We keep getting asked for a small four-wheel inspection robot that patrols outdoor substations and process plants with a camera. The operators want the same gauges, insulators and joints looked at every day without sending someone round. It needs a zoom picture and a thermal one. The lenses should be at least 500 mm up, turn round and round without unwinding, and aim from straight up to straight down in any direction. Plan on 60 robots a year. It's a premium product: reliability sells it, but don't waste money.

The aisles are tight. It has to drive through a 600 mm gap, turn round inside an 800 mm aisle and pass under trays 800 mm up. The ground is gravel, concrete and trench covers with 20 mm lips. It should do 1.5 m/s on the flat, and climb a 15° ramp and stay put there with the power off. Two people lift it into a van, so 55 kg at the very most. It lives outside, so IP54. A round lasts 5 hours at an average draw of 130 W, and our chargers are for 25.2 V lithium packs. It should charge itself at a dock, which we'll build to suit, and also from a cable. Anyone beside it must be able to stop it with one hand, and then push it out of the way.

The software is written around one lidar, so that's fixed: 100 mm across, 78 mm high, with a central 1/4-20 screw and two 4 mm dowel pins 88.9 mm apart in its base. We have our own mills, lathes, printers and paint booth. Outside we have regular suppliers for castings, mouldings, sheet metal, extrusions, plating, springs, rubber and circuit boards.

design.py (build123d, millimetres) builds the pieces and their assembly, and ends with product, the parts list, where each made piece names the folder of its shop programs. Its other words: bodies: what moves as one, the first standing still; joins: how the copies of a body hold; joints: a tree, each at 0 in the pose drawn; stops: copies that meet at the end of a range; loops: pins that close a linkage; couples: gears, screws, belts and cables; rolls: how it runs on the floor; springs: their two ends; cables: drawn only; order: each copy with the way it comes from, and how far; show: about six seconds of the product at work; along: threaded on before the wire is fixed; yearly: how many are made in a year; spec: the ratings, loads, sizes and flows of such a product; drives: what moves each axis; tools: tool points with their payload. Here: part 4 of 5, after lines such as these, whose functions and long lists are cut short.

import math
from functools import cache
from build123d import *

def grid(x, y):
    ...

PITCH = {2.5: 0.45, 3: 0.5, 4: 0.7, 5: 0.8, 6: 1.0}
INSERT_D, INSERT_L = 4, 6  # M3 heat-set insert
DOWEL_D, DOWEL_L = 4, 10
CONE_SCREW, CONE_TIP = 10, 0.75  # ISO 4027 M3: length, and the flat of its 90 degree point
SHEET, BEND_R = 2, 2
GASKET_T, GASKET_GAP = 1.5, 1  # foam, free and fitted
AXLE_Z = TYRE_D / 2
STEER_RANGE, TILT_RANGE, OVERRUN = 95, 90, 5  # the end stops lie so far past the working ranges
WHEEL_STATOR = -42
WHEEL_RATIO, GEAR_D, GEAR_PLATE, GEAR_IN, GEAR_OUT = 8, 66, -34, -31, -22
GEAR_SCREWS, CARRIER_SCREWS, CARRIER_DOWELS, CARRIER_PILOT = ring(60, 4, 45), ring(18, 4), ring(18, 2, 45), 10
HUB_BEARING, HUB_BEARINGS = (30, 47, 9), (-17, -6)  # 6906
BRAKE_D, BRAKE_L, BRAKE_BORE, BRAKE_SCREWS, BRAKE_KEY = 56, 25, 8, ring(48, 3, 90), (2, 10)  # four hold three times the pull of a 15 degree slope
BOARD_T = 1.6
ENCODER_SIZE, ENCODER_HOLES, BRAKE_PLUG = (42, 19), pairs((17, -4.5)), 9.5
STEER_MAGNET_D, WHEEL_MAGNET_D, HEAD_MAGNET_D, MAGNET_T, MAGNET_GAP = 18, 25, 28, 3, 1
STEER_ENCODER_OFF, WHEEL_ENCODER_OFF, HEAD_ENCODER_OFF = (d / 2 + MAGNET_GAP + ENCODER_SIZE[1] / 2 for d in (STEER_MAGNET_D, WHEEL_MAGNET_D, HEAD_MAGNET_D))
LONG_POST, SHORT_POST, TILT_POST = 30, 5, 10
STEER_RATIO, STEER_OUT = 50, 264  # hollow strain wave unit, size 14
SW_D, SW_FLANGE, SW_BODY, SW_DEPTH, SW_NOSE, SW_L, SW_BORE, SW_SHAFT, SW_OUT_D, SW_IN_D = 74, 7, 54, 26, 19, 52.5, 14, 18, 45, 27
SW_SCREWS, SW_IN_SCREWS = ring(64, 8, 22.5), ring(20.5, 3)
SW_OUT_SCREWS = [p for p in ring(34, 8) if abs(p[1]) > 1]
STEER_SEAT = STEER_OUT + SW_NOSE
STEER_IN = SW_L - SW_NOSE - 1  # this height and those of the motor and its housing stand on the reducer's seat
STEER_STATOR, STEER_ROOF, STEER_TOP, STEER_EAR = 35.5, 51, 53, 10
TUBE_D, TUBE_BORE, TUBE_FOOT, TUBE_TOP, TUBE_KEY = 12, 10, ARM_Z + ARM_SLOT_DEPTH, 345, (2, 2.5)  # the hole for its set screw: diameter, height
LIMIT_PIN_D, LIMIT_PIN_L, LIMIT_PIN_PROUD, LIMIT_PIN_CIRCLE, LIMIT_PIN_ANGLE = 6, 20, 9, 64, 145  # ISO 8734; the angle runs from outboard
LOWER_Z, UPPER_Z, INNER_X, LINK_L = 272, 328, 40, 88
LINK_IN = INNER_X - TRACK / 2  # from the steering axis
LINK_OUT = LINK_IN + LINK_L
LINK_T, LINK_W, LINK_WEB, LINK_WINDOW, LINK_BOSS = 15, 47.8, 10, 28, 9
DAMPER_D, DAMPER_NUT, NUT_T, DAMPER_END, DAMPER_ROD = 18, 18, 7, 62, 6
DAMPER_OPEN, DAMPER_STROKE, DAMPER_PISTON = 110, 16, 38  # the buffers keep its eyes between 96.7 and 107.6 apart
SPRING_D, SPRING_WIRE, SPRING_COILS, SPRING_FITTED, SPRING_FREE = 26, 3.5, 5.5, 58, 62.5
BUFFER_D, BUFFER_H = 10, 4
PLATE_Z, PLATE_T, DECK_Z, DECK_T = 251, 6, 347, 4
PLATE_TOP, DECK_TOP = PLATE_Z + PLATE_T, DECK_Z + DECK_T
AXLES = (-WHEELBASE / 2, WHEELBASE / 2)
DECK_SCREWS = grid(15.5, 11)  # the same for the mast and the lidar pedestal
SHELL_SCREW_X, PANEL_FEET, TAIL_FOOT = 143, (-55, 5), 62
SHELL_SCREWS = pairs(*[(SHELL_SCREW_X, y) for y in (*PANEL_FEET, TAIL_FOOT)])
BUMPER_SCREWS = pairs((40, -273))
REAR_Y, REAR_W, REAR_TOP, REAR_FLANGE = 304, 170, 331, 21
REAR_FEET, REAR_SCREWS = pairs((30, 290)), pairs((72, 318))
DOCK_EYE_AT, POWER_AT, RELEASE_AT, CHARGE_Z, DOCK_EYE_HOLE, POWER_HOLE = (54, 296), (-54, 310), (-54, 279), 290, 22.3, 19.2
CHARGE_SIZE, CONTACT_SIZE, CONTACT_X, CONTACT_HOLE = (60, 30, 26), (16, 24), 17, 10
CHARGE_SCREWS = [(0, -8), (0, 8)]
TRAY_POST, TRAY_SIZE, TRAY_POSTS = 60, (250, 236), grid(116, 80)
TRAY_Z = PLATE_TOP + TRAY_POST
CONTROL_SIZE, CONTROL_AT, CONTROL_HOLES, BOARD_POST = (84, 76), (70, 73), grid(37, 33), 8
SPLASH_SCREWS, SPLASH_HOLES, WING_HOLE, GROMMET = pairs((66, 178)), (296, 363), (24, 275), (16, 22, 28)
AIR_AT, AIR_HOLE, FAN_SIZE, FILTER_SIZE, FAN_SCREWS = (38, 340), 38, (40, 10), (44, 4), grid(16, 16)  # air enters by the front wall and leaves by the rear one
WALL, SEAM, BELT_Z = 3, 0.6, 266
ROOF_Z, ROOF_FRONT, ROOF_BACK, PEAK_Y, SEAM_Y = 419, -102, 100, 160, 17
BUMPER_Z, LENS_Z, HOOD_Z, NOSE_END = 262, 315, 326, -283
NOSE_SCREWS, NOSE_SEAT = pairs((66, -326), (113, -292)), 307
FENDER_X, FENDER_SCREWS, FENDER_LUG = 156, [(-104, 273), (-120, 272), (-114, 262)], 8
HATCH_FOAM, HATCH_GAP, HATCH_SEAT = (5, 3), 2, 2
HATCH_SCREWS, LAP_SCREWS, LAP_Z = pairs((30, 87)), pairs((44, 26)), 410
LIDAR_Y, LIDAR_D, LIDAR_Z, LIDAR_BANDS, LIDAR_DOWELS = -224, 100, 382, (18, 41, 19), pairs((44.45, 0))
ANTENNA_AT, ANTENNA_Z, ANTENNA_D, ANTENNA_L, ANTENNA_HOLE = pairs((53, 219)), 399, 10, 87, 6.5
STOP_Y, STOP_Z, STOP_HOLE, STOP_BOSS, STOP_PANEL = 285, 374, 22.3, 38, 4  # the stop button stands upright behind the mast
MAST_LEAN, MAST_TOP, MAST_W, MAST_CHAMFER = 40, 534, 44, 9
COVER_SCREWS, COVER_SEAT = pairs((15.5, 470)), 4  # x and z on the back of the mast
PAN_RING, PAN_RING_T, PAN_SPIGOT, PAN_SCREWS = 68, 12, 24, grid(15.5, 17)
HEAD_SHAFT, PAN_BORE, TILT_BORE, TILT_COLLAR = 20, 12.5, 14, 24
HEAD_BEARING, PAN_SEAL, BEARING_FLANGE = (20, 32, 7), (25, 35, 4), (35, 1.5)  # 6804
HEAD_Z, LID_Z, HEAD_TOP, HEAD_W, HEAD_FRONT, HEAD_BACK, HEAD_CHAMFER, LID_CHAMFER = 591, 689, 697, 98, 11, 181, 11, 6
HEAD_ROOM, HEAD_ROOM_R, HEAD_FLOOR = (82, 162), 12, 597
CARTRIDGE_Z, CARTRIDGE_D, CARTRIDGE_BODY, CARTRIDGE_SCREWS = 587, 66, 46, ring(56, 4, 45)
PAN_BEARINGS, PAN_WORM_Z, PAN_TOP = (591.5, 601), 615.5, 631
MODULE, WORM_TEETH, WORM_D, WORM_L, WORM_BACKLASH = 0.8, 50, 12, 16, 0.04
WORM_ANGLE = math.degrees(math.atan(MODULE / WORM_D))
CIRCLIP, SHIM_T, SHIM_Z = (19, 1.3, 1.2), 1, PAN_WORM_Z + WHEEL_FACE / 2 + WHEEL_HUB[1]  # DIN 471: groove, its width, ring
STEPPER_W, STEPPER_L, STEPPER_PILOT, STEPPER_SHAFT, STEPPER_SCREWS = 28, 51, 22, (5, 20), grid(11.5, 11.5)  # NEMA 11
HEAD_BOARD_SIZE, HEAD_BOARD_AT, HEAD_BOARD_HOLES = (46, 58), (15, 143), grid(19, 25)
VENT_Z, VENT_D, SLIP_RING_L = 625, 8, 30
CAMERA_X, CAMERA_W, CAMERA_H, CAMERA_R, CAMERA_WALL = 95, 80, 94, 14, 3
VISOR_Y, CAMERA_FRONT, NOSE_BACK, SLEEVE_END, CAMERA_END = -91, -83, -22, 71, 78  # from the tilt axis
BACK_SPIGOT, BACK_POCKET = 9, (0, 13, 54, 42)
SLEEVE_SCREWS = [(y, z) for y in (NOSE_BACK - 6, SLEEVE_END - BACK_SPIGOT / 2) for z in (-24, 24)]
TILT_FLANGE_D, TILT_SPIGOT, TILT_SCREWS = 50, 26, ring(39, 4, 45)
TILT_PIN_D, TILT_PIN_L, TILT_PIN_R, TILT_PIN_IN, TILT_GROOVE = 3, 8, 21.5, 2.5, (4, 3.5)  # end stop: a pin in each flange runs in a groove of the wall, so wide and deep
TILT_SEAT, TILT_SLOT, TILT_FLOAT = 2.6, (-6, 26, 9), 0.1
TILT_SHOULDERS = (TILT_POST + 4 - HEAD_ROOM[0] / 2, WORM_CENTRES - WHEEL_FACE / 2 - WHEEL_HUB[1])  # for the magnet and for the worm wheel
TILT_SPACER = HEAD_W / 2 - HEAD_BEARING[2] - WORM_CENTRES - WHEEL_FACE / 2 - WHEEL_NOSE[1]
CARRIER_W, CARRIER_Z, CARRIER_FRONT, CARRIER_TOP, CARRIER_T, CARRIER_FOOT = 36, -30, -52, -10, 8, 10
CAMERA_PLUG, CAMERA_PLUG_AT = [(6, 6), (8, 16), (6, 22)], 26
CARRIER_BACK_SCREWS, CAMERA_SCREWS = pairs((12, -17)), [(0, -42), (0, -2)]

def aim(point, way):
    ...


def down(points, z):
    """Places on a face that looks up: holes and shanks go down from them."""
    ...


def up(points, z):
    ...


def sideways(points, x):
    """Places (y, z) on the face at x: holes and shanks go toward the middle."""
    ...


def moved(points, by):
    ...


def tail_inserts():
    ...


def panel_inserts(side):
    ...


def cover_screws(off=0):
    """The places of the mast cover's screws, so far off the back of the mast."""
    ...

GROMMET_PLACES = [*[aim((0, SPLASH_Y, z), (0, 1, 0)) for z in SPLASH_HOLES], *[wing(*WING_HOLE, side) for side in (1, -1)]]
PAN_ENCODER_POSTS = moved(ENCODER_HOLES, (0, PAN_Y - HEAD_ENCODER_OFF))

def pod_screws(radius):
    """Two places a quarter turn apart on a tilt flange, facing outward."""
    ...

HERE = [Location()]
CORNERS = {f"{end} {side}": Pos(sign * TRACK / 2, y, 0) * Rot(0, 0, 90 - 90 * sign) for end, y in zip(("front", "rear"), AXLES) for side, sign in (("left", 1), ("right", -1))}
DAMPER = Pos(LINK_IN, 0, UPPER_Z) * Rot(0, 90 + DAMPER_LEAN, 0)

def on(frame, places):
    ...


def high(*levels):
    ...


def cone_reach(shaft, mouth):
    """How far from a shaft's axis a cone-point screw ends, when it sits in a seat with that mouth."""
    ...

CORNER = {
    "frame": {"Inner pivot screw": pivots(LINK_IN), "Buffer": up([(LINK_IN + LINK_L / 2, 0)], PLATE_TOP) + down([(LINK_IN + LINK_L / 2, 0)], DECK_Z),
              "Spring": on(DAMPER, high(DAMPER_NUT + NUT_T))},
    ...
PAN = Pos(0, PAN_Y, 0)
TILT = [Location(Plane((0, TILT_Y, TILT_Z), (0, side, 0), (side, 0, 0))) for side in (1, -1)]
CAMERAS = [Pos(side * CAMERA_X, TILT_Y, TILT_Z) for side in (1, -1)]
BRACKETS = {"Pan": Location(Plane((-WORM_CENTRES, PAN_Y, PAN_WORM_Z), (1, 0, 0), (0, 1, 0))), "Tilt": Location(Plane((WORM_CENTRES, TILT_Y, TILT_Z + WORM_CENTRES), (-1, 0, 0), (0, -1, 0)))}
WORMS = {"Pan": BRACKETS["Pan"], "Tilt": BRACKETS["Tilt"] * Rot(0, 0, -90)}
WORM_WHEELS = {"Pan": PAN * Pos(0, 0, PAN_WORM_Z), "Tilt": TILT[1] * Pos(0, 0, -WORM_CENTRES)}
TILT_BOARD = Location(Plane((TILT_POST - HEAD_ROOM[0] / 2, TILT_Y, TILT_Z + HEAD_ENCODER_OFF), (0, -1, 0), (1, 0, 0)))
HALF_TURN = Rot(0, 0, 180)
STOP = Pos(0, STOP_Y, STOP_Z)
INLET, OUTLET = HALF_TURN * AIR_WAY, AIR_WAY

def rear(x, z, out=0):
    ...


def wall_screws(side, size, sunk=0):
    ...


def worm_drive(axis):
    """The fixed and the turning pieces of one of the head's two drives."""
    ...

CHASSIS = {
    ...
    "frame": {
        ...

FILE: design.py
        "Control board post": down(moved(CONTROL_HOLES, CONTROL_AT), TRAY_Z + SHEET), "Control board": down([CONTROL_AT], TRAY_Z + SHEET + BOARD_POST),
        "Control board screw": down(moved(CONTROL_HOLES, CONTROL_AT), TRAY_Z + SHEET + BOARD_POST + BOARD_T),
        "Splash wall": [HALF_TURN, Pos()], "Splash wall screw": down(grid(*SPLASH_SCREWS[0]), PLATE_TOP + SHEET), "Grommet": on(HALF_TURN, GROMMET_PLACES) + GROMMET_PLACES,
        "Air filter": [INLET, OUTLET], "Fan": on(INLET, high(-SHEET - FAN_SIZE[1])), "Fan screw": on(INLET, down(FAN_SCREWS, FILTER_SIZE[1])),
        "Filter screw": on(OUTLET, down(FAN_SCREWS, FILTER_SIZE[1])), "Filter nut": on(INLET, up(FAN_SCREWS, -SHEET - FAN_SIZE[1])) + on(OUTLET, up(FAN_SCREWS, -SHEET)),
        "Rear panel": HERE, "Rear panel screw": down(REAR_FEET, PLATE_TOP + SHEET),
        "Stop button body": [STOP], "Stop button nut": on(STOP, high(-STOP_PANEL)), "Stop button contacts": [STOP],
        "Dock camera": [rear(*DOCK_EYE_AT)], "Dock camera nut": [rear(*DOCK_EYE_AT, -SHEET)], "Release button": [rear(*RELEASE_AT)], "Release button nut": [rear(*RELEASE_AT, -SHEET)],
        "Power button": [rear(*POWER_AT)], "Power button nut": [rear(*POWER_AT, -SHEET)],
        "Charge block": [rear(0, CHARGE_Z)], "Charge block nut": on(rear(0, CHARGE_Z), up(CHARGE_SCREWS, -SHEET)),
        "Charge block screw": on(rear(0, CHARGE_Z), down(CHARGE_SCREWS, 4)), "Charge contact": [rear(x, CHARGE_Z, CHARGE_SIZE[2] - 1) for x in (CONTACT_X, -CONTACT_X)],
        "Tail shell": HERE, "Tail insert": tail_inserts(), "Tail screw": up(REAR_SCREWS, REAR_TOP - SHEET),
        "Antenna": down(ANTENNA_AT, ANTENNA_Z), "Antenna nut": down(ANTENNA_AT, ANTENNA_Z - 5),
        "Left side panel": HERE, "Right side panel": HERE, "Panel insert": panel_inserts(1) + panel_inserts(-1),
        "Fender screw": [p for side in (1, -1) for p in sideways(FENDER_SCREWS, side * (FENDER_X + 0.5))],
        "Left sill": HERE, "Right sill": HERE, "Shell screw": up(SHELL_SCREWS, PLATE_Z - 4),
        "Bumper": HERE, "Bumper screw": down(BUMPER_SCREWS, BUMPER_Z + WALL), "Light lens": HERE, "LED strip": HERE,
        "Hood": HERE, "Hood insert": up(NOSE_SCREWS, HOOD_Z), "Hood screw": up(NOSE_SCREWS, NOSE_SEAT), "Lap screw": down(LAP_SCREWS, LAP_Z + 4),
        "Hatch gasket": high(ROOF_Z + HATCH_GAP - HATCH_FOAM[1]), "Hatch": high(ROOF_Z + HATCH_GAP), "Hatch screw": down(HATCH_SCREWS, ROOF_Z + HATCH_GAP + HATCH_SEAT),
        "Lidar pedestal": down([(0, LIDAR_Y)], DECK_TOP), "Pedestal screw": up(moved(DECK_SCREWS, (0, AXLES[0])), DECK_Z),
        "Lidar dowel": down(moved(LIDAR_DOWELS, (0, LIDAR_Y)), LIDAR_Z - DOWEL_L / 2), "Lidar screw": up([(0, LIDAR_Y)], LIDAR_Z - 6),
        **{f"Lidar {part}": down([(0, LIDAR_Y)], LIDAR_Z + sum(LIDAR_BANDS[:k])) for k, part in enumerate(("base", "window", "cap"))},
        "Mast": HERE, "Mast screw": up(moved(DECK_SCREWS, (0, AXLES[1])), DECK_Z), "Mast cover": HERE, "Mast cover screw": cover_screws(COVER_SEAT),
        "Pan post": on(PAN, high(MAST_TOP)), "Pan post screw": on(PAN, down(PAN_SCREWS, MAST_TOP + PAN_RING_T - 4.5)), "Pan bearing inner ring": on(PAN, high(*PAN_BEARINGS)),
        "Pan spacer": on(PAN, high(PAN_BEARINGS[0] + HEAD_BEARING[2])), "Pan wave washer": on(PAN, high(PAN_BEARINGS[1] + HEAD_BEARING[2])),
        "Pan worm wheel": [WORM_WHEELS["Pan"]], "Pan tolerance ring": [WORM_WHEELS["Pan"]], "Pan shim": on(PAN, high(SHIM_Z)), "Pan circlip": on(PAN, high(SHIM_Z + SHIM_T)),
        "Pan magnet": on(PAN, high(PAN_TOP - MAGNET_T)), "Slip ring case": on(PAN, high(PAN_TOP))},
    "stop button": {"Stop button head": [STOP]},
    "head": {
        "Head housing": HERE, "Head lid": HERE, "Head lid gasket": high(LID_Z + GASKET_GAP - GASKET_T),
        "Head lid screw": wall_screws(1, 3) + wall_screws(-1, 3)[:2], "Breather": [aim((0, HEAD_BACK, VENT_Z), (0, 1, 0))],
        "Pan cartridge": on(PAN, high(HEAD_Z)), "Cartridge screw": on(PAN, up(CARTRIDGE_SCREWS, CARTRIDGE_Z)), "Pan seal": on(PAN, high(CARTRIDGE_Z)),
        "Pan bearing outer ring": on(PAN, high(*PAN_BEARINGS)), "Slip ring rotor": on(PAN, high(PAN_TOP)),
        "Pan encoder post": down(PAN_ENCODER_POSTS, HEAD_FLOOR), "Pan encoder board": [PAN * Pos(0, -HEAD_ENCODER_OFF, HEAD_FLOOR + LONG_POST)],
        "Pan encoder screw": down(PAN_ENCODER_POSTS, HEAD_FLOOR + LONG_POST + BOARD_T),
        "Tilt encoder post": on(TILT_BOARD, down(ENCODER_HOLES, -TILT_POST)), "Tilt encoder board": [TILT_BOARD], "Tilt encoder screw": on(TILT_BOARD, down(ENCODER_HOLES, BOARD_T)),
        "Tilt post screw": wall_screws(-1, 3)[2:], "Tilt bearing outer ring": [t * Pos(0, 0, HEAD_W / 2 - HEAD_BEARING[2]) for t in TILT],
        "Head board post": down(moved(HEAD_BOARD_HOLES, HEAD_BOARD_AT), HEAD_FLOOR), "Head board": down([HEAD_BOARD_AT], HEAD_FLOOR + SHORT_POST),
        "Head board screw": down(moved(HEAD_BOARD_HOLES, HEAD_BOARD_AT), HEAD_FLOOR + SHORT_POST + BOARD_T),
        **worm_drive("Pan")[0], **worm_drive("Tilt")[0]},
    "pan worm": worm_drive("Pan")[1],
    "tilt worm": worm_drive("Tilt")[1],
    "cameras": {
        "Tilt shaft": TILT[:1], "Tilt bearing inner ring": [t * Pos(0, 0, HEAD_W / 2 - HEAD_BEARING[2]) for t in TILT],
        "Tilt worm wheel": [WORM_WHEELS["Tilt"]], "Tilt tolerance ring": [WORM_WHEELS["Tilt"]],
        "Tilt magnet": on(TILT[1], high(-TILT_SHOULDERS[0])), "Tilt spacer": on(TILT[0], high(HEAD_W / 2 - HEAD_BEARING[2] - TILT_SPACER)),
        "Tilt flange": TILT, "Flange set screw": [p for t in TILT for p in on(t, pod_screws(cone_reach(HEAD_SHAFT, TILT_SEAT)))],
        "Flange screw": [p for t in TILT for p in on(t, up(TILT_SCREWS, HEAD_W / 2 + 0.5))], "Tilt stop pin": [t * Pos(0, -TILT_PIN_R, HEAD_W / 2 - TILT_PIN_IN) for t in TILT],
        "Left camera sleeve": CAMERAS[:1], "Right camera sleeve": CAMERAS[1:], "Camera nose": CAMERAS, "Camera back": CAMERAS, "Camera carrier": CAMERAS,
        "Camera gasket": [c * Pos(0, SLEEVE_END + GASKET_GAP, 0) * Rot(90, 0, 0) for c in CAMERAS],
        "Sleeve side screw": [p for c, side in zip(CAMERAS, (-1, 1)) for p in on(c, sideways(SLEEVE_SCREWS, side * CAMERA_W / 2))],
        "Carrier back screw": [c * aim((x, SLEEVE_END - BACK_SPIGOT - CARRIER_FOOT, z), (0, -1, 0)) for c in CAMERAS for x, z in CARRIER_BACK_SCREWS],
        "Camera screw": [p for c in CAMERAS for p in on(c, up(CAMERA_SCREWS, CARRIER_Z - CARRIER_T))],
        "Camera plug": [t * Pos(0, 0, CAMERA_PLUG_AT) for t in TILT], "Zoom camera": CAMERAS[:1], "Thermal camera": CAMERAS[1:],
        **{name: [c * aim((0, CAMERA_FRONT + 0.5, 0), (0, 1, 0))] for name, c in zip(("Glass window", "Germanium window"), CAMERAS)}},
}

PLACES = {name: places for pieces in CHASSIS.values() for name, places in pieces.items()}
PLACES |= {name: [c * p for c in CORNERS.values() for p in places] for pieces in CORNER.values() for name, places in pieces.items()}


def copies(name, share=0, shares=1):
    """The names of a piece's copies, or of one share of them: a corner's or a side's."""
    each = len(PLACES[name]) // shares
    return [f"{name}-{share * each + k + 1}" for k in range(each)]


def point(frame, x=0, y=0, z=0):
    return [round(v, 3) for v in (frame * Pos(x, y, z)).position]


def heading(frame, x=0, y=0, z=0):
    return [round(v, 5) for v in (frame * Pos(x, y, z)).position - frame.position]


# ======================================================================== pieces
def made(folder, material, finish):
    return {"folder": folder, "material": material, "finish": finish}


def bought(name, material, finish, grams, threads=None):
    return {"bought": name, "material": material, "finish": finish, "grams": grams, **({"threads": threads} if threads else {})}


def threads(points, size, start, end, male=False, pitch=None):
    return [{"male": male, "d": size, "pitch": pitch or PITCH[size], "from": [x, y, start], "to": [x, y, end]} for x, y in points]


def standoff(size, length, stud):
    inner = threads([(0, 0)], size, length, max(length - 2 * size, 1) if stud else 0)
    name = f"male-female hexagon standoff M{size} x {length} + {stud}" if stud else f"hexagon standoff M{size} x {length}"
    return bought(name, "brass", "brass", round(0.017 * size ** 2 * length + 0.007 * size ** 2 * stud, 1), inner + (threads([(0, 0)], size, 0, -stud, True) if stud else []))


# Screws in metal go in with medium thread lock, which also seals those that pass through an outer wall.
SCREWS = {
    "Spring nut set screw": ("ISO4026", 3, 4), "Reducer screw": ("ISO4762", 3, 14), "Sleeve screw": ("ISO4762", 3, 16), "Output screw": ("ISO4762", 3, 12), "Pod screw": ("ISO7380", 3, 30),
    "Tube set screw": ("ISO4027", 3, CONE_SCREW), "Guard screw": ("ISO7380", 3, 6), "Lead tie screw": ("ISO7380", 3, 8),
    "Socket plate screw": ("ISO7380", 3, 8), "Fender screw": ("ISO7380", 3, 8), "Fan screw": ("ISO7380", 3, 20), "Filter screw": ("ISO7380", 3, 10),
    "Leg screw": ("ISO4762", 6, 20), "Clamp screw": ("ISO7380", 3, 16), "Drum screw": ("ISO4762", 4, 45), "Gear screw": ("ISO7380", 3, 20),
    "End plate screw": ("ISO4762", 3, 10), "Brake screw": ("ISO4762", 3, 30), "Carrier screw": ("ISO4762", 4, 30), "Bead screw": ("ISO7380", 4, 10),
    "Wheel bolt": ("ISO10642", 6, 12), "Face screw": ("ISO7380", 5, 20), "Steering encoder screw": ("ISO7380", 3, 5), "Wheel encoder screw": ("ISO7380", 3, 5),
    "Bulkhead screw": ("ISO4762", 5, 16), "Deck screw": ("ISO4762", 5, 12), "Box screw": ("ISO7380", 5, 8), "Belly lid screw": ("ISO7380", 4, 6),
    "Unit screw": ("ISO7380", 4, 8), "Tray screw": ("ISO7380", 4, 8), "Computer screw": ("ISO7380", 3, 6), "Control board screw": ("ISO7380", 3, 5),
    "Splash wall screw": ("ISO7380", 4, 8), "Rear panel screw": ("ISO7380", 4, 8), "Charge block screw": ("ISO7380", 3, 8), "Tail screw": ("ISO7380", 3, 8), "Shell screw": ("ISO7380", 3, 16),
    "Bumper screw": ("ISO7380", 4, 14), "Hood screw": ("ISO4762", 3, 25), "Lap screw": ("ISO7380", 3, 10), "Hatch screw": ("ISO10642", 3, 10),
    "Pedestal screw": ("ISO4762", 5, 12), "Mast screw": ("ISO4762", 5, 12), "Mast cover screw": ("ISO4762", 3, 10), "Pan post screw": ("ISO4762", 4, 16),
    "Head lid screw": ("ISO10642", 3, 16), "Cartridge screw": ("ISO10642", 3, 10), "Pan encoder screw": ("ISO7380", 3, 5), "Tilt encoder screw": ("ISO7380", 3, 5),
    "Tilt post screw": ("ISO10642", 3, 12), "Head board screw": ("ISO7380", 3, 5), "Flange set screw": ("ISO4027", 3, CONE_SCREW), "Flange screw": ("ISO10642", 3, 10),
    "Sleeve side screw": ("ISO10642", 3, 8), "Carrier back screw": ("ISO4762", 3, 16), "Camera screw": ("ISO7380", 3, 12),
    **{f"{axis} {name}": size for axis in BRACKETS for name, size in (
        ("stepper screw", ("ISO4762", 2.5, 6)), ("bracket screw", ("ISO7380", 4, 12)), ("worm set screw", ("ISO4026", 3, 3)))},
}
ALU, SHEET_ALU, DARK, LIGHT, BLACK = "aluminium 6061-T6", "aluminium 5052-H32", "#4b4d50 paint", "#d2d3d5 paint", "#2b2c2e anodised aluminium"
MID, POD_GREY, GREY = "#5c5e61 paint", "#808285 paint", "#a4a6a9 paint"
SLATE, PEWTER = "#4b4d50 anodised aluminium", "#808285 anodised aluminium"
REDUCER_NAME = "strain wave reducer, hollow unit 14, 50 to 1, 5.4 N m, bore 14"
GEAR_NAME = "planetary reducer set, module 0.5, 8 to 1, 66 x 9, 15 N m, sun pinion on an 8 shank"
STEER_MOTOR_NAME = "frameless brushless motor 50 x 8 with a 26 bore, 24 V 0.25 N m, Hall sensors"
WHEEL_MOTOR_NAME = "frameless brushless motor 70 x 10 with a 40 bore, 24 V 0.75 N m, Hall sensors"
BRAKE_NAME = "slim over-excited spring-applied brake for robot joints, 1.5 N m, 24 V, bore 8, 56 x 25"
STEPPER_NAME = "hybrid stepper motor, NEMA 11 flange, 51 long, 0.67 A 0.12 N m"
STOP_NAME = "latching emergency stop switch for a 22 hole, head 30, two NC contacts"
DAMPER_NAME = f"oil damper for a coil-over, {DAMPER_OPEN} between eyes when extended, stroke {DAMPER_STROKE}, body M18 x 1"
LIDAR_NAME = "16-beam lidar, 12 V 8 W, Ethernet"
SLIP_RING_NAME = f"capsule slip ring 12.4 x {SLIP_RING_L}, 18 ways of 2 A, two links of 100 Mbit Ethernet"
PACK_PLUG_NAME, DOCK_EYE_NAME = "keyed two-pole power connector 50 A, for 10 mm2", "sealed M22 docking camera with range finder, USB, 5 V 1 W"
ANTENNA_NAME, SOCKET_NAME = "rod antenna 2.4 and 5 GHz with bulkhead stud", "round panel socket 16 mm, 4 pins of 7 A each, IP67 unmated"
BUTTON_NAMES = {"Power": "latching push button 19 mm, 36 V 5 A", "Release": "momentary push button 19 mm, 36 V 5 A"}
AXIS, STAINLESS = [(0, 0)], {"material": "stainless steel 304", "finish": "steel"}
PIECES = {
    "Hood": made("hood", "ASA", "#85878a paint"), "Tail shell": made("tail_shell", "ASA", LIGHT), "Hatch": made("hatch", "ASA", DARK),
    "Left side panel": made("left_panel", "ASA", "#b4b6b8 paint"), "Right side panel": made("right_panel", "ASA", "#b4b6b8 paint"),
    "Left sill": made("left_sill", "ASA", MID), "Right sill": made("right_sill", "ASA", MID), "Bumper": made("bumper", "ASA", MID),
    "Light lens": made("light_lens", "resin", "#b3121f plastic"), "Hatch gasket": made("hatch_gasket", "foam", "black rubber"), "Mast cover": made("mast_cover", "ASA", LIGHT),
    "Pod cover": made("pod_cover", "ASA", POD_GREY), "Pod cap": made("pod_cap", "ASA", POD_GREY), "Wheel face": made("wheel_face", "ASA", GREY),
    "Rim": made("rim", ALU, BLACK), "Bead ring": made("bead_ring", SHEET_ALU, PEWTER),
    "Drive housing": made("drive_housing", ALU, BLACK), "End plate": made("end_plate", "steel C45", "blackened steel"), "Bearing plate": made("bearing_plate", ALU, "aluminium"),
    "Motor shaft": made("motor_shaft", "alloy steel 42CrMo4", "blackened steel"), "Hub": made("hub", "stainless steel 303", "steel"), "Drum cap": made("drum_cap", ALU, PEWTER),
    "Leg": made("leg", ALU, SLATE), "Cable clamp": made("cable_clamp", "PA12", "black plastic"), "Steering arm": made("steering_arm", ALU, SLATE),
    "Stop ring": made("stop_ring", ALU, PEWTER), "Steering stop pin": bought(f"hardened dowel pin ISO 8734 {LIMIT_PIN_D} x {LIMIT_PIN_L}", "bearing steel", "ground steel", 4.4),
    "Steering housing": made("steering_housing", ALU, BLACK), "Rotor sleeve": made("rotor_sleeve", "stainless steel 303", "steel"), "Cable tube": made("cable_tube", "stainless steel 304", "steel"),
    "Lower link": made("link", ALU, BLACK), "Upper link": made("link", ALU, BLACK), "Spring": made("spring", "spring steel", "black paint"), "Spring nut": made("spring_nut", ALU, "aluminium") | {"threads": threads(AXIS, DAMPER_D, 0, NUT_T, pitch=1)},
    "Main plate": made("main_plate", ALU, BLACK), "Bulkhead": made("bulkhead", ALU, BLACK), "Deck": made("deck", ALU, BLACK), "Lidar pedestal": made("lidar_pedestal", ALU, SLATE),
    "Splash wall": made("splash_wall", SHEET_ALU, BLACK), "Grommet": bought("rubber cable grommet, bore 16, for a 22 hole in 2 mm sheet", "rubber", "black rubber", 2),
    "Socket lead seal": bought("ribbed rubber wire seal for a 14 hole, four leads of 2.5", "rubber", "black rubber", 0.9),
    "Battery lead seal": bought("ribbed rubber wire seal for a 14 hole, one lead of 6", "rubber", "black rubber", 0.8),
    "Motor lead seal": bought("rubber wire grommet for an 8 hole in 2 mm, three leads of 1.5 and one of 2.5", "rubber", "black rubber", 0.2),
    "Lead tie": bought("cable tie on a screw-down mount, M3", "PA6", "black plastic", 0.7), "Wheel plug": bought("keyed in-line motor connector, 3 poles of 25 A and 5 signal poles", "PA6", "black plastic", 6),
    "Battery socket": bought(PACK_PLUG_NAME, "PC", "grey plastic", 35), "Battery plug": bought(PACK_PLUG_NAME, "PC", "grey plastic", 35),
    "Cable guard": made("cable_guard", "stainless steel 304", "steel"), "Socket plate": made("socket_plate", "ASA", DARK),
    "Fan": bought("potted fan 12 V 1 W, 40 square and 10 thick, 11 m3/h", "PBT-GF30", "black plastic", 14), "Air filter": bought("40 mm filter grille with mat, IP54", "ABS", "black plastic", 5),
    "Filter nut": {"bought": "ISO4032 M3", **STAINLESS}, "Camera plug": bought("keyed miniature in-line connector, 6 poles of 1 A, mated", "PA6", "black plastic", 3),
    "Dock camera": bought(DOCK_EYE_NAME, "aluminium", "black paint", 25, threads(AXIS, 22, 0, -20, True, 1)), "Dock camera nut": bought(DOCK_EYE_NAME, "brass", "nickel", 4, threads(AXIS, 22, 0, -3, pitch=1)),
    "Motor wave washer": bought("wave spring washer for bearing 626, 18.6 x 15.3 x 0.25, 25 N", "spring steel", "bright steel", 0.17) | {"flexible": True},
    "Pan wave washer": bought("wave spring washer 24 x 20.3 x 0.5, 80 N at 1.5, free height 2.3", "spring steel", "bright steel", 0.5) | {"flexible": True},
    "Hub spacer": bought("ground spacer ring 30 x 34 x 2", "steel", "steel", 3), "Magnet spacer": bought("spacer ring 12 x 14 x 3", "brass", "brass", 1),
    "Deck bush": bought("ribbed rubber cable bush for an 18 hole, 4 long", "rubber", "black rubber", 0.6),
    "Head lid gasket": made("head_lid_gasket", "foam", "black rubber"), "Camera gasket": made("camera_gasket", "foam", "black rubber"), "Box washer": {"bought": "ISO7089 M5", **STAINLESS},
    **{f"{name} nut": {"bought": f"CLINCH M{size}"} for name, size in (("Belly lid", 4), ("Tray", 3), ("Charge block", 3), ("Socket plate", 3))},
    "Pan shim": bought("shim ring DIN 988 20 x 28 x 1", "steel", "steel", 2.4),
    "Pan circlip": bought("shaft circlip DIN 471 20 x 1.2, groove 19 x 1.3", "spring steel", "blackened spring steel", 1.3) | {"flexible": True},
    "Face plug": bought("ribbed rubber blanking plug for a 22 hole, head 27", "rubber", "#a4a6a9 rubber", 2), "Pan spacer": bought("spacer ring 20 x 24 x 2.4", "steel", "steel", 2.5),
    "Tilt spacer": bought("spacer ring 20 x 24 x 10", "aluminium", "aluminium", 3.6),
    "Tray": made("tray", SHEET_ALU, "aluminium"), "Rear panel": made("rear_panel", SHEET_ALU, DARK), "Charge block": made("charge_block", "PA12", "black plastic"),
    "Charge contact": made("charge_contact", "copper", "nickel"), "Belly box": made("belly_box", SHEET_ALU, DARK), "Belly lid": made("belly_lid", SHEET_ALU, DARK),
    "Battery cradle": made("battery_cradle", "foam", "black rubber"), "Battery pad": made("battery_pad", "foam", "black rubber"),
    "Mast": made("mast", ALU, POD_GREY), "Pan post": made("pan_post", ALU, "#7f9482 anodised aluminium"), "Pan cartridge": made("pan_cartridge", ALU, BLACK),
    "Head housing": made("head_housing", ALU, POD_GREY), "Head lid": made("head_lid", ALU, MID), "Tilt shaft": made("tilt_shaft", "stainless steel 304", "steel"),
    "Tilt flange": made("tilt_flange", ALU, BLACK), "Left camera sleeve": made("left_sleeve", "aluminium 6063-T6", LIGHT), "Right camera sleeve": made("right_sleeve", "aluminium 6063-T6", LIGHT),
    "Camera nose": made("camera_nose", ALU, SLATE), "Camera back": made("camera_back", ALU, LIGHT), "Camera carrier": made("camera_carrier", ALU, "aluminium"),
    "Control board": made("control_board", "FR4", "green"), "Head board": made("head_board", "FR4", "green"),
    **{f"{axis} encoder board": made("encoder_board", "FR4", "green") for axis in ("Steering", "Wheel", "Pan", "Tilt")},
    **{name: {"bought": f"{standard} M{size}x{length}", **STAINLESS} for name, (standard, size, length) in SCREWS.items()},
    **{name: bought(f"cone-point socket set screw M3 x {CONE_SCREW}, ISO 4027", "stainless steel 304", "steel", 0.4, threads(AXIS, 3, 0, 1.2 - CONE_SCREW, True)) for name in ("Tube set screw", "Flange set screw")},
    "Leg screw": {"bought": "ISO4762 M6x20", "finish": "zinc steel"},  # class 10.9: the joint bears as much as the reducer's bearing
    **{f"{name} insert": {"bought": f"INSERT M3x{INSERT_L}"} for name in ("Pod", "Tail", "Panel", "Hood")},
    **{f"{name} dowel": {"bought": f"ISO2338 {DOWEL_D}x{DOWEL_L}"} for name in ("Leg", "Hub", "Lidar", "Bulkhead")}, "Tilt stop pin": {"bought": f"ISO2338 {TILT_PIN_D}x{TILT_PIN_L}"},
    **{f"{name} pivot screw": bought("shoulder screw 8 x 60, M6, ISO 7379, stainless", "stainless steel 304", "steel", 31, threads(AXIS, 6, 0, -11, True)) for name in ("Inner", "Outer")},
    **{f"{name} link bush": bought("flanged composite bush 8 x 10 x 9.5, flange 15", "steel-backed PTFE", "bronze", 2.6) for name in ("Lower", "Upper")},
    **{f"{name} bearing {race} ring": {"bought": f"BEARING {size}"} for name, size in (("Motor", 698), ("Pan", 6804), ("Pan worm", 685), ("Tilt worm", 685)) for race in ("inner", "outer")},
    **{f"Hub bearing {race} ring": bought("ball bearing 6906, 30 x 47 x 9, static rating 5 kN", "bearing steel", "steel", grams) for race, grams in (("inner", 16), ("outer", 29))},
    **{f"Tube bearing {race} ring": bought("ball bearing 6701-2RS, 12 x 18 x 4, sealed", "stainless bearing steel", "steel", grams) for race, grams in (("inner", 1.1), ("outer", 2))},
    **{f"Tilt bearing {race} ring": bought("flanged ball bearing F6804-2RS, 20 x 32 x 7, sealed", "stainless bearing steel", "steel", grams) for race, grams in (("inner", 6), ("outer", 14))},
    "Hub seal": bought("rotary shaft seal 40 x 50 x 4, type G, nbr", "rubber", "black rubber", 5), "Pan seal": bought("rotary shaft seal 25 x 35 x 4, type G, nbr", "rubber", "black rubber", 3),
    "Tyre": bought("foam-filled tyre 244 x 72, road tread, 60 kg", "rubber", "#48494b rubber", 1150), "Buffer": {"bought": f"FOOT {BUFFER_D}x{BUFFER_H}"},
    "Damper body": bought(DAMPER_NAME, "aluminium", "black paint", 42, threads(AXIS, DAMPER_D, DAMPER_NUT - 2, DAMPER_NUT + 14, True, 1)), "Damper rod": bought(DAMPER_NAME, "steel", "chrome", 30),
    "Reducer case": bought(REDUCER_NAME, "alloy steel", "grey steel", 483),
    "Reducer output": bought(REDUCER_NAME, "bearing steel", "bright steel", 142, threads(SW_OUT_SCREWS, 3, SW_NOSE, SW_NOSE - 4.5)),
    "Reducer input": bought(REDUCER_NAME, "alloy steel", "bright steel", 74, threads(SW_IN_SCREWS, 3, -STEER_IN, 4.5 - STEER_IN)),
    "Steering stator": bought(STEER_MOTOR_NAME, "laminated silicon steel", "steel", 40), "Steering windings": bought(STEER_MOTOR_NAME, "copper, potted", "copper", 45),
    "Steering rotor": bought(STEER_MOTOR_NAME, "steel ring with neodymium magnets", "nickel", 33),
    "Wheel stator": bought(WHEEL_MOTOR_NAME, "laminated silicon steel", "steel", 90), "Wheel windings": bought(WHEEL_MOTOR_NAME, "copper, potted", "copper", 100),
    "Wheel rotor": bought(WHEEL_MOTOR_NAME, "steel ring with neodymium magnets", "nickel", 73),
    "Ring gear": bought(GEAR_NAME, "alloy steel", "grey steel", 84), "Sun gear": bought(GEAR_NAME, "alloy steel", "steel", 11),
    "Planet carrier": bought(GEAR_NAME, "alloy steel", "steel", 118, threads(CARRIER_SCREWS, 4, HUB_BEARINGS[0], GEAR_OUT - 0.5)),
    "Brake body": bought(BRAKE_NAME, "mild steel S235", "zinc steel", 280), "Brake disc": bought(BRAKE_NAME, "steel hub, aluminium disc with linings", "black linings", 25),
    "Brake key": bought("parallel key DIN6885 A 2 x 2 x 10, steel C45", "steel C45", "steel", 0.3),

    **{f"{axis} magnet": bought(f"ring magnet {d} x {bore} x {MAGNET_T}, magnetised across", "neodymium", "nickel", grams) for axis, d, bore, grams in (
        ("Wheel", WHEEL_MAGNET_D, BRAKE_BORE, 10), ("Steering", STEER_MAGNET_D, TUBE_D, 3), ("Pan", HEAD_MAGNET_D, HEAD_SHAFT, 7), ("Tilt", HEAD_MAGNET_D, HEAD_SHAFT, 7))},
    "Steering encoder post": standoff(3, SHORT_POST, 6), "Head board post": standoff(3, SHORT_POST, 6), "Control board post": standoff(3, BOARD_POST, 6),
    "Wheel encoder post": standoff(3, LONG_POST, 6), "Pan encoder post": standoff(3, LONG_POST, 6), "Tilt encoder post": standoff(3, TILT_POST, 0), "Tray post": standoff(4, TRAY_POST, 6),
    "Battery": bought("lithium-ion battery pack 25.2 V 30 Ah, 60 A, with protection board and thermistor", "lithium cells in a sleeve", "#23507f plastic", 4700),
    "Servo drive": bought("two-axis servo drive 24 V (18 to 36), 10 A and 25 A peak a channel, CAN, with supply current limit, safe torque off, brake output and release input", "aluminium", "blackened steel", 190),
    "Contactor": bought("single-pole DC contactor 80 A, wide-range coil 24 V (18 to 36) 3 W", "PA6-GF30", "black plastic", 150), "Fuse block": bought("fuse block with bus bars, 40 A main and six branch fuses", "PA6-GF30", "#b3121f plastic", 120),
    "Dock diode": bought("potted twin blocking diode 60 V 15 A with leads", "aluminium", "black plastic", 20),
    "Converter": bought("DC converter 24 V to 12 V, 100 W, input 18 to 36, with remote on input", "aluminium", "aluminium", 180), "Computer": bought("fanless industrial computer 12 V 25 W with inertial sensor", "aluminium", "black paint", 900),
    "Router": bought("wireless router with five-port Ethernet switch and passive power over Ethernet, 12 V 5 W", "aluminium", "grey paint", 160),
    "LED strip": bought("sealed red LED strip 24 V 4 W, 10 mm, current-regulated up to 30 V", "polyurethane", "#d01522 plastic", 14),
    "Lidar base": bought(LIDAR_NAME, "aluminium", "aluminium", 480, threads(AXIS, 6.35, 0, 8, pitch=1.27)), "Lidar window": bought(LIDAR_NAME, "PC", "#9e2532 plastic", 220),
    "Lidar cap": bought(LIDAR_NAME, "aluminium", "aluminium", 130),
    "Lidar screw": bought("socket cap screw 1/4-20 UNC x 1/2", "stainless steel 304", "steel", 6, threads(AXIS, 6.35, 0, -12.7, True, 1.27)),
    "Antenna": bought(ANTENNA_NAME, "ABS", "black plastic", 14, threads(AXIS, 6.35, 0, -11, True, 0.706)), "Antenna nut": bought(ANTENNA_NAME, "brass", "brass", 0.5, threads(AXIS, 6.35, 0, -2.5, pitch=0.706)),
    "Socket": bought(SOCKET_NAME, "zinc", "blackened steel", 12, threads(AXIS, 16, 0, -13, True, 1)), "Socket nut": bought(SOCKET_NAME, "zinc", "nickel", 2, threads(AXIS, 16, 0, -3, pitch=1)),
    "Stop button body": bought(STOP_NAME, "pa6", "yellow plastic", 14, threads(AXIS, 22, 0, -13, True, 1.5)), "Stop button head": bought(STOP_NAME, "pa6", "red plastic", 9),
    "Stop button nut": bought(STOP_NAME, "pa6", "grey plastic", 4, threads(AXIS, 22, 0, -6, pitch=1.5)), "Stop button contacts": bought(STOP_NAME, "pa6", "grey plastic", 28),
    **{f"{job} button": bought(name, "stainless steel 304", "steel", 22, threads(AXIS, 19, 0, -18, True, 1)) for job, name in BUTTON_NAMES.items()},
    **{f"{job} button nut": bought(name, "brass", "nickel", 3, threads(AXIS, 19, 0, -3, pitch=1)) for job, name in BUTTON_NAMES.items()},
    "Breather": bought("membrane breather plug M8 x 1", "PA6", "black plastic", 1, threads(AXIS, VENT_D, 0, -5, True, 1)),
    "Slip ring case": bought(SLIP_RING_NAME, "PC", "black plastic", 7), "Slip ring rotor": bought(SLIP_RING_NAME, "PC", "brass", 3),
    "Zoom camera": bought("30 x zoom network camera block, 12 V 4 W", "aluminium", "black paint", 300, threads(CAMERA_SCREWS, 3, CARRIER_Z, CARRIER_Z + 5)),
    "Thermal camera": bought("thermal network camera module 640 x 512 with 19 mm lens and Ethernet, 12 V 2.5 W", "aluminium", "black paint", 190, threads(CAMERA_SCREWS, 3, CARRIER_Z, CARRIER_Z + 5)),
    "Glass window": bought("coated glass window 54 x 2.5", "glass", "#35373a plastic", 14), "Germanium window": bought("germanium window 54 x 2.5", "germanium", "#35373a plastic", 30),
    **{f"{axis} {name}": piece for axis in BRACKETS for name, piece in {
        "worm": made("worm", "steel C45", "blackened steel"), "worm wheel": made("worm_wheel", "phosphor bronze", "bronze"), "worm bracket": made("worm_bracket", ALU, "aluminium"),
        "tolerance ring": bought("tolerance ring for a 20 shaft in a 22 bore, 8 wide, slipping at 3 N m", "spring steel", "steel", 1.2),
        "bracket shim": made("bracket_shim", "stainless steel 304", "steel"),  # laminated shim stock that peels in layers of 0.025
        "worm clip": {"bought": "DIN6799 4"}, "stepper shaft": bought(STEPPER_NAME, "stainless steel 303", "ground steel", 4),
        "stepper case": bought(STEPPER_NAME, "laminated steel", "black paint", 196, threads(STEPPER_SCREWS, 2.5, 0, -2.5))}.items()},
}

# ======================================================================== bodies and joints
BODIES = {name: [copy for piece in pieces for copy in copies(piece)] for name, pieces in CHASSIS.items()}
JOINS, JOINTS, STOPS, LOOPS, COUPLES, SPRINGS, DRIVES = [], [], [], [], [], [], []
STEER_TORQUE, WHEEL_TORQUE, HEAD_TORQUE = (5.4, 18), (5.7, 15), (1.2, 1.8)  # N m, rated and peak, after the gearing


def swing(gap):
    """The angle at which a link's web meets a buffer that stands so far from its middle line."""
    corner = (LINK_L + LINK_WEB) / 2
    return round(math.degrees(math.asin(gap / math.hypot(corner, LINK_T / 2)) - math.atan(LINK_T / 2 / corner)), 2)


BUMP, DROOP = swing(DECK_Z - BUFFER_H - UPPER_Z), swing(LOWER_Z - PLATE_TOP - BUFFER_H)


def join(how, *couples, share=0, shares=1):
    """Joins every copy of each first piece to its copy of the second."""
    for first, second in couples:
        these, those = copies(first, share, shares), copies(second, share, shares)
        JOINS.extend([this, those[k * len(those) // len(these)], how] for k, this in enumerate(these))


for k, (corner, frame) in enumerate(CORNERS.items()):
    one = lambda name, n=0: copies(name, k, 4)[n]
    part = lambda name: "frame" if name == "frame" else f"{corner} {name}"
    for name, pieces in CORNER.items():
        BODIES.setdefault(part(name), []).extend(copy for piece in pieces for copy in copies(piece, k, 4))
    fore, outward, upward = heading(frame, y=-1), heading(frame, x=1), [0, 0, 1]
    hinge = lambda name, base, moves, at, axis, **more: {"name": part(name), "type": "hinge", "on": part(base), "moves": part(moves), "at": point(frame, *at), "axis": axis, **more}
    JOINTS += [
        hinge("suspension", "frame", "lower link", (LINK_IN, 0, LOWER_Z), fore, range=[-DROOP, BUMP]),
        # The next four follow the suspension through its loops, and go no further than its buffers allow
        hinge("pod pivot", "lower link", "pod", (LINK_OUT, 0, LOWER_Z), fore),
        hinge("upper pivot", "frame", "upper link", (LINK_IN, 0, UPPER_Z), fore),
        hinge("damper eye", "frame", "damper", (LINK_IN, 0, UPPER_Z), fore),
        hinge("damper stroke", "damper", "damper rod", (LINK_IN, 0, UPPER_Z), heading(frame * DAMPER, z=1)) | {"type": "slide"},
        hinge("steering", "pod", "leg", (0, 0, STEER_OUT), upward, range=[-STEER_RANGE, STEER_RANGE]),
        hinge("steering motor", "pod", "steering rotor", (0, 0, STEER_SEAT + STEER_STATOR), upward),
        hinge("wheel", "leg", "wheel", (0, 0, AXLE_Z), [1, 0, 0]),
        hinge("wheel motor", "leg", "wheel rotor", (WHEEL_STATOR, 0, AXLE_Z), [1, 0, 0])]
    LOOPS += [{"between": [part("upper link"), part("pod")], "at": point(frame, LINK_OUT, 0, UPPER_Z), "axis": fore},
              {"between": [part("damper rod"), part("pod")], "at": point(frame, LINK_OUT, 0, LOWER_Z), "axis": fore}]
    STOPS += [{"joint": part("suspension"), "at": -DROOP, "between": [one("Lower link"), one("Buffer")]},
              {"joint": part("suspension"), "at": BUMP, "between": [one("Upper link"), one("Buffer", 1)]}]
    SPRINGS.append({"copy": one("Spring"), "from": [part("damper"), point(frame * DAMPER, z=DAMPER_NUT + NUT_T)], "to": [part("damper rod"), point(frame * DAMPER, z=DAMPER_NUT + NUT_T + SPRING_FITTED)]})
    COUPLES += [{"follows": part("steering motor"), "drive": part("steering"), "ratio": -STEER_RATIO, "between": [one("Reducer input"), one("Reducer output")], "unit": True},
                {"follows": part("wheel motor"), "drive": part("wheel"), "ratio": WHEEL_RATIO, "between": [one("Sun gear"), one("Planet carrier")], "unit": True}]
    DRIVES += [{"joint": part("steering"), "by": [one("Steering stator"), one("Steering rotor")], "rated": STEER_TORQUE[0], "peak": STEER_TORQUE[1], "speed": 180},
               {"joint": part("wheel"), "by": [one("Wheel stator"), one("Wheel rotor")], "rated": WHEEL_TORQUE[0], "peak": WHEEL_TORQUE[1], "speed": 845, "brake": True}]
    JOINS += [[one("Motor bearing inner ring", n), one(journal), "press"] for n, journal in enumerate(("Motor shaft", "Sun gear"))]
    JOINS += [[one("Buffer"), "Main plate-1", "glue"], [one("Buffer", 1), f"Deck-{k // 2 + 1}", "glue"]]

JOINTS += [
    {"name": "pan", "type": "hinge", "on": "frame", "moves": "head", "at": point(PAN, z=HEAD_Z), "axis": [0, 0, 1]},
    # The whole tilt is free at every pan angle: the pods pass 18 above the mast
    {"name": "tilt", "type": "hinge", "on": "head", "moves": "cameras", "at": point(TILT[0]), "axis": [1, 0, 0], "range": [-TILT_RANGE, TILT_RANGE]},
    {"name": "stop", "type": "slide", "on": "frame", "moves": "stop button", "at": point(STOP), "axis": [0, 0, -1], "range": [0, 5], "holds_by": ["Stop button head-1", "Stop button body-1"]}]
for axis, bracket in BRACKETS.items():
    JOINTS.append({"name": f"{axis.lower()} motor", "type": "hinge", "on": "head", "moves": f"{axis.lower()} worm", "at": point(bracket), "axis": heading(bracket, z=1)})
    COUPLES.append({"follows": f"{axis.lower()} motor", "drive": axis.lower(), "ratio": -WORM_TEETH, "between": [f"{axis} worm-1", f"{axis} worm wheel-1"]})
    DRIVES.append({"joint": axis.lower(), "by": [f"{axis} stepper case-1", f"{axis} stepper shaft-1"], "rated": HEAD_TORQUE[0], "peak": HEAD_TORQUE[1], "speed": 60 if axis == "Pan" else 40})
    join("glue", (f"{axis} worm bearing outer ring", f"{axis} worm bracket"))
    join("press", (f"{axis} tolerance ring", f"{axis} worm wheel"), (f"{axis} tolerance ring", "Pan post" if axis == "Pan" else "Tilt shaft"))
join("press", ("Lower link bush", "Lower link"), ("Upper link bush", "Upper link"), ("Leg dowel", "Leg"), ("Hub dowel", "Hub"), ("Steering stop pin", "Steering arm"),
     ("Hub seal", "Drive housing"), ("Pan seal", "Pan cartridge"), ("Hub bearing inner ring", "Hub"), ("Tilt stop pin", "Tilt flange"),
     ("Socket lead seal", "Main plate"), ("Battery lead seal", "Main plate"), ("Face plug", "Wheel face"),
     ("Sun gear", "Motor shaft"), ("Motor lead seal", "Steering housing"), ("Socket plate nut", "Belly box"),
     ("Belly lid nut", "Belly box"), ("Tray nut", "Tray"), ("Charge block nut", "Rear panel"))
JOINS += [[dowel, f"Bulkhead-{n}", "press"] for dowel, n in zip(copies("Bulkhead dowel"), (2, 2, 1, 1, 4, 4, 3, 3))]
JOINS.append(["Deck bush-1", "Deck-2", "press"])
# The knurled inserts are melted in, not pressed cold
join("press", ("Pod insert", "Pod cap"), ("Tail insert", "Tail shell"), ("Hood insert", "Hood"))
JOINS += [[insert, f"{side} side panel-1", "press"] for k, side in enumerate(("Left", "Right")) for insert in copies("Panel insert", k, 2)]
# Retaining compound or epoxy
join("glue", ("Hub bearing outer ring", "Drive housing"), ("Pan bearing outer ring", "Pan cartridge"), ("Tilt bearing outer ring", "Head housing"),
     ("Steering stator", "Steering housing"), ("Steering rotor", "Rotor sleeve"), ("Wheel stator", "Drive housing"), ("Wheel rotor", "Motor shaft"),
     ("Tube bearing outer ring", "Steering housing"), ("Tube bearing inner ring", "Cable tube"), ("Lidar dowel", "Lidar base"),
     ("Steering magnet", "Cable tube"), ("Wheel magnet", "Motor shaft"), ("Pan magnet", "Pan post"), ("Tilt magnet", "Tilt shaft"), ("Slip ring case", "Pan post"), ("Charge contact", "Charge block"))
# Self-adhesive backs, or contact adhesive
join("glue", ("Wheel plug", "End plate"), ("Battery socket", "Battery"))
join("glue", ("Battery pad", "Belly lid"), ("Battery cradle", "Belly box"), ("LED strip", "Light lens"), ("Hatch gasket", "Hatch"), ("Head lid gasket", "Head lid"), ("Camera gasket", "Camera back"))
# Bedded in adhesive sealant
JOINS += [["Belly box-1", "Main plate-1", "glue"], ["Glass window-1", "Camera nose-1", "glue"], ["Germanium window-1", "Camera nose-2", "glue"]]
JOINS += [[f"{name}-{k + 1}", f"{side} camera sleeve-1", "glue"] for k, side in enumerate(("Left", "Right")) for name in ("Camera nose", "Tilt flange")]

# ======================================================================== order of assembly
ABOVE, BELOW, LEFT, RIGHT, FRONT, BACK = (0, 0, 1), (0, 0, -1), (1, 0, 0), (-1, 0, 0), (0, -1, 0), (0, 1, 0)


def put(names, way=None, travel=60, share=0, shares=1, only=slice(None), frame=Location()):
    """One step: the named pieces' copies, or a group (@name), come in from that side."""
    listed = [copy for name in names.split(", ") for copy in ([name] if name[0] == "@" else copies(name, share, shares)[only])]
    return {"put": listed, **({"from": heading(frame, *way), "travel": travel} if way else {})}


def group(name, steps, way, travel, **more):
    return [{"group": name, "steps": steps}, put(f"@{name}", way, travel, **more)]


def corner_steps(k):
    """What one corner adds: its links and damper, its steered drive, and its wheel."""
    corner, frame = list(CORNERS.items())[k]
    fit = lambda names, way=None, travel=60, only=slice(None): put(names, way, travel, k, 4, only, frame)
    unit = lambda name, steps, way, travel: group(f"{corner} {name}", steps, way, travel, frame=frame)
    out, inner, first, second = LEFT, RIGHT, slice(0, 1), slice(1, 2)
    link = lambda name: unit(name.lower(), [fit(name), fit(f"{name} bush", BACK, 15, slice(0, 2)), fit(f"{name} bush", FRONT, 15, slice(2, 4))], ABOVE, 100)
    along = heading(DAMPER, z=-1)
    links = [fit("Buffer", ABOVE, 20, first), *link("Lower link"),
             *unit("coil-over", [fit("Damper body, Damper rod"), fit("Spring", along, 100), fit("Spring nut", along, 40), fit("Spring nut set screw", BACK, 10)], ABOVE, 100),
             *link("Upper link"), fit("Inner pivot screw", BACK, 75)]
    cartridge = [
        fit("Drive housing"), fit("Hub bearing outer ring, Hub bearing inner ring", inner, 60, first), fit("Hub spacer", out, 20), fit("Hub bearing outer ring, Hub bearing inner ring", out, 20, second),
        fit("Hub seal", out, 15), *unit("hub", [fit("Hub"), fit("Hub dowel", inner, 10)], out, 35), fit("Ring gear, Planet carrier", inner), fit("Carrier screw", out, 45),
        fit("Bearing plate", inner, 40), fit("Gear screw", inner, 55), fit("Wheel stator, Wheel windings", inner, 35),
        *unit("wheel rotor", [fit("Motor shaft"), fit("Wheel rotor", out, 40), fit("Motor bearing outer ring, Motor bearing inner ring", inner, 50, first), fit("Brake key", ABOVE, 5),
                              *unit("sun", [fit("Sun gear"), fit("Motor bearing outer ring, Motor bearing inner ring", inner, 25, second)], out, 20)], inner, 50),
        fit("Motor wave washer", inner, 40), fit("End plate", inner, 50), fit("End plate screw", inner, 15), fit("Brake body, Brake disc", inner, 40), fit("Brake screw", inner, 35), fit("Wheel plug", inner, 30),
        fit("Wheel magnet", inner, 10), fit("Wheel encoder post", inner, 10), fit("Wheel encoder board", inner, 10), fit("Wheel encoder screw", inner, 10)]
    leg = [fit("Leg"), fit("Leg dowel", ABOVE, 10), *unit("arm", [fit("Steering arm"), fit("Steering stop pin", ABOVE, 15)], ABOVE, 10),
           fit("Leg screw", ABOVE, 25), fit("Cable tube", ABOVE, 15), fit("Tube set screw", out, 25)]
    steered = [
        fit("Steering housing"), fit("Motor lead seal", ABOVE, 10), fit("Steering stator, Steering windings", BELOW, 75),
        *unit("reducer", [fit("Reducer case, Reducer output, Reducer input"), *unit("rotor", [fit("Rotor sleeve"), fit("Steering rotor", ABOVE, 20)], ABOVE, 10), fit("Sleeve screw", ABOVE, 20)], BELOW, 75),
        fit("Stop ring", BELOW, 20), fit("Reducer screw", BELOW, 30), fit("Pod cover", BELOW, 65), *unit("leg", leg, BELOW, 100), fit("Output screw", BELOW, 25),
        fit("Tube bearing outer ring, Tube bearing inner ring", ABOVE, 15), fit("Magnet spacer", ABOVE, 10), fit("Lead tie", ABOVE, 10), fit("Lead tie screw", ABOVE, 20),
        fit("Cable guard", BELOW, 10), fit("Guard screw", BELOW, 10),
        fit("Steering magnet", ABOVE, 10), fit("Steering encoder post", ABOVE, 10), fit("Steering encoder board", ABOVE, 10), fit("Steering encoder screw", ABOVE, 10),
        *unit("cap", [fit("Pod cap"), fit("Pod insert", BELOW, 10)], ABOVE, 65), fit("Pod screw", BELOW, 35),
        *unit("cartridge", cartridge, out, 65), fit("Cable clamp", inner, 20), fit("Clamp screw", inner, 25), fit("Drum cap", inner, 45), fit("Drum screw", inner, 50)]
    wheel = [*unit("tyred rim", [fit("Rim"), fit("Tyre", inner, 70), fit("Bead ring", inner, 20), fit("Bead screw", inner, 25)], out, 65),
             fit("Wheel bolt", out, 35), fit("Wheel face", out, 25), fit("Face screw", out, 45), fit("Face plug", out, 20)]
    return links, [*unit("steered drive", steered, out, 40), fit("Outer pivot screw", BACK, 75)], wheel


def worm_steps(axis):
    fit = lambda names, way=None, travel=20: put(", ".join(f"{axis} {name}" for name in names.split(", ")), way, travel, frame=BRACKETS[axis])
    return [fit("worm bracket"), fit("worm bearing outer ring, worm bearing inner ring", BELOW, 10), fit("worm", ABOVE, 55), fit("worm clip", LEFT, 12),
            fit("stepper case, stepper shaft", ABOVE, 25), fit("stepper screw", BELOW, 10), put(f"{axis} worm set screw", BACK, 12, frame=WORMS[axis]), fit("bracket shim", RIGHT, 5)]


def camera_steps(k):
    side, camera, glass = (("Left", "Zoom camera", "Glass window"), ("Right", "Thermal camera", "Germanium window"))[k]
    fit = lambda names, way=None, travel=15: put(names, way, travel, k, 2)
    inner, out = (RIGHT, LEFT) if k == 0 else (LEFT, RIGHT)
    insert = [fit("Camera back"), fit("Camera gasket", FRONT), fit("Camera carrier", FRONT), fit("Carrier back screw", FRONT), put(camera, ABOVE, 30), fit("Camera screw", BELOW)]
    flange = group(f"{side.lower()} tilt flange", [fit("Tilt flange"), fit("Tilt stop pin", inner)], inner, 15)
    pod = [put(f"{side} camera sleeve"), *flange, fit("Flange screw", inner), fit("Camera nose", FRONT, 80), put(glass, FRONT, 15),
           *group(f"{side.lower()} camera", insert, BACK, 160), fit("Sleeve side screw", inner)]
    # Each pod is plugged in at the shaft's mouth; the plug stows in the shaft, and the slack in the pod.
    return [fit("Camera plug", out, 35), *group(f"{side.lower()} camera pod", pod, out, 20), put("Flange set screw", ABOVE, 60, 2 * k, 4), put("Flange set screw", (BACK, FRONT)[k], 90, 2 * k + 1, 4)]


def side_panel(k):
    side, way = (("Left", LEFT), ("Right", RIGHT))[k]
    steps = [put(f"{side} side panel"), put("Panel insert", BELOW, 10, k, 2, slice(len(PANEL_FEET))), put("Panel insert", way, 10, k, 2, slice(len(PANEL_FEET), None))]
    return [{"group": f"{side} panel", "steps": steps}, put(f"@{side} panel") | {"path": [[9 * way[0], 0, 0], [0, 0, 180]]}, put(f"{side} sill", BELOW, 90), put("Fender screw", way, 15, k, 2)]


def splash_wall(k):
    grommets = [put("Grommet", ABOVE, 8, 4 * k + n, 8, frame=PLACES["Grommet"][4 * k + n]) for n in range(4)]
    air = (INLET, OUTLET)[k]
    fixing = [put("Filter screw", ABOVE, 15, frame=air)] if k else [put("Fan", BELOW, 10, frame=air), put("Fan screw", ABOVE, 25, frame=air)]
    vent = [put("Air filter", ABOVE, 10, k, 2, frame=air), *fixing, put("Filter nut", BELOW, 10, k, 2, frame=air)]
    return group(("front wall", "rear wall")[k], [put("Splash wall", None, 0, k, 2), *grommets, *vent], (BACK, FRONT)[k], 30)


def end_lid(k):
    return group(("front lid", "rear lid")[k], [put("Belly lid", None, 0, k, 2), put("Battery pad", (BACK, FRONT)[k], 30, k, 2)], (FRONT, BACK)[k], 30)


LINK_STEPS, DRIVE_STEPS, WHEEL_STEPS = ([step for steps in stage for step in steps] for stage in zip(*map(corner_steps, range(4))))
SLANT = math.tan(math.radians(WORM_ANGLE))
ORDER = [
    put("Main plate"), put("Socket lead seal, Battery lead seal", ABOVE, 10), 
    *[step for k, pins in enumerate((1, 0, 3, 2)) for step in group(f"bulkhead {k + 1}", [put("Bulkhead", None, 0, k, 4), put("Bulkhead dowel", BELOW, 10, pins, 4)], ABOVE, 20)],
    put("Bulkhead screw", BELOW, 20), *LINK_STEPS,
    *[step for k, end in enumerate(("front", "rear")) for step in group(f"{end} deck", [put("Deck", None, 0, k, 2), put("Buffer", BELOW, 10, k, 2, slice(1, None, 2)), *[put("Deck bush", BELOW, 10)] * k], ABOVE, 20)],
    put("Deck screw", ABOVE, 20), *DRIVE_STEPS,
    *group("box", [put("Belly box"), put("Belly lid nut", RIGHT, 5, 0, 2), put("Belly lid nut", LEFT, 5, 1, 2), put("Socket plate nut", LEFT, 5),
                   *group("sockets", [put("Socket plate"), put("Socket", RIGHT, 20), put("Socket nut", LEFT, 20)], RIGHT, 10), put("Socket plate screw", RIGHT, 20)], BELOW, 20),
    put("Box washer", BELOW, 10), put("Box screw", BELOW, 15),
    *splash_wall(0), *splash_wall(1), put("Splash wall screw", ABOVE, 140),
    put("Converter") | {"path": [[0, 12, 0], [0, 0, 120]]}, put("Servo drive, Contactor, Fuse block, Dock diode", ABOVE, 60), put("Unit screw", ABOVE, 55), put("Tray post", ABOVE, 15),
    *group("tray", [put("Tray"), put("Tray nut", BELOW, 5)], ABOVE, 20), put("Tray screw", ABOVE, 15),
    put("Computer, Router", ABOVE, 20), put("Computer screw", ABOVE, 55), put("Control board post", ABOVE, 10), put("Control board", ABOVE, 10), put("Control board screw", ABOVE, 10),
    put("Battery cradle", FRONT, 50, 0, 2), *group("pack", [put("Battery"), put("Battery socket", ABOVE, 10)], BACK, 225),
    put("Battery cradle", BACK, 50, 1, 2), put("Battery plug", BACK, 95), *end_lid(0), *end_lid(1),
    put("Belly lid screw", LEFT, 10, 0, 2), put("Belly lid screw", RIGHT, 10, 1, 2),
    *group("rear", [put("Rear panel"), put("Charge block nut", FRONT, 5), put("Dock camera", BACK, 25), put("Dock camera nut", FRONT, 25),
                    put("Power button, Release button", BACK, 40), put("Power button nut, Release button nut", FRONT, 35), put("Charge block", BACK, 30), put("Charge block screw", BACK, 35), put("Charge contact", BACK, 10)], BACK, 60),
    put("Rear panel screw", ABOVE, 15),
    *group("tail", [put("Tail shell"), put("Tail insert", BELOW, 10, 0, 2), put("Tail insert", ABOVE, 10, 1, 2), put("Antenna", ABOVE, 15), put("Antenna nut", BELOW, 15),
                    put("Stop button body, Stop button head", ABOVE, 25), put("Stop button nut", BELOW, 25), put("Stop button contacts", BELOW, 15)], ABOVE, 130),
    put("Tail screw", BELOW, 12), *side_panel(0), *side_panel(1), put("Shell screw", BELOW, 30),
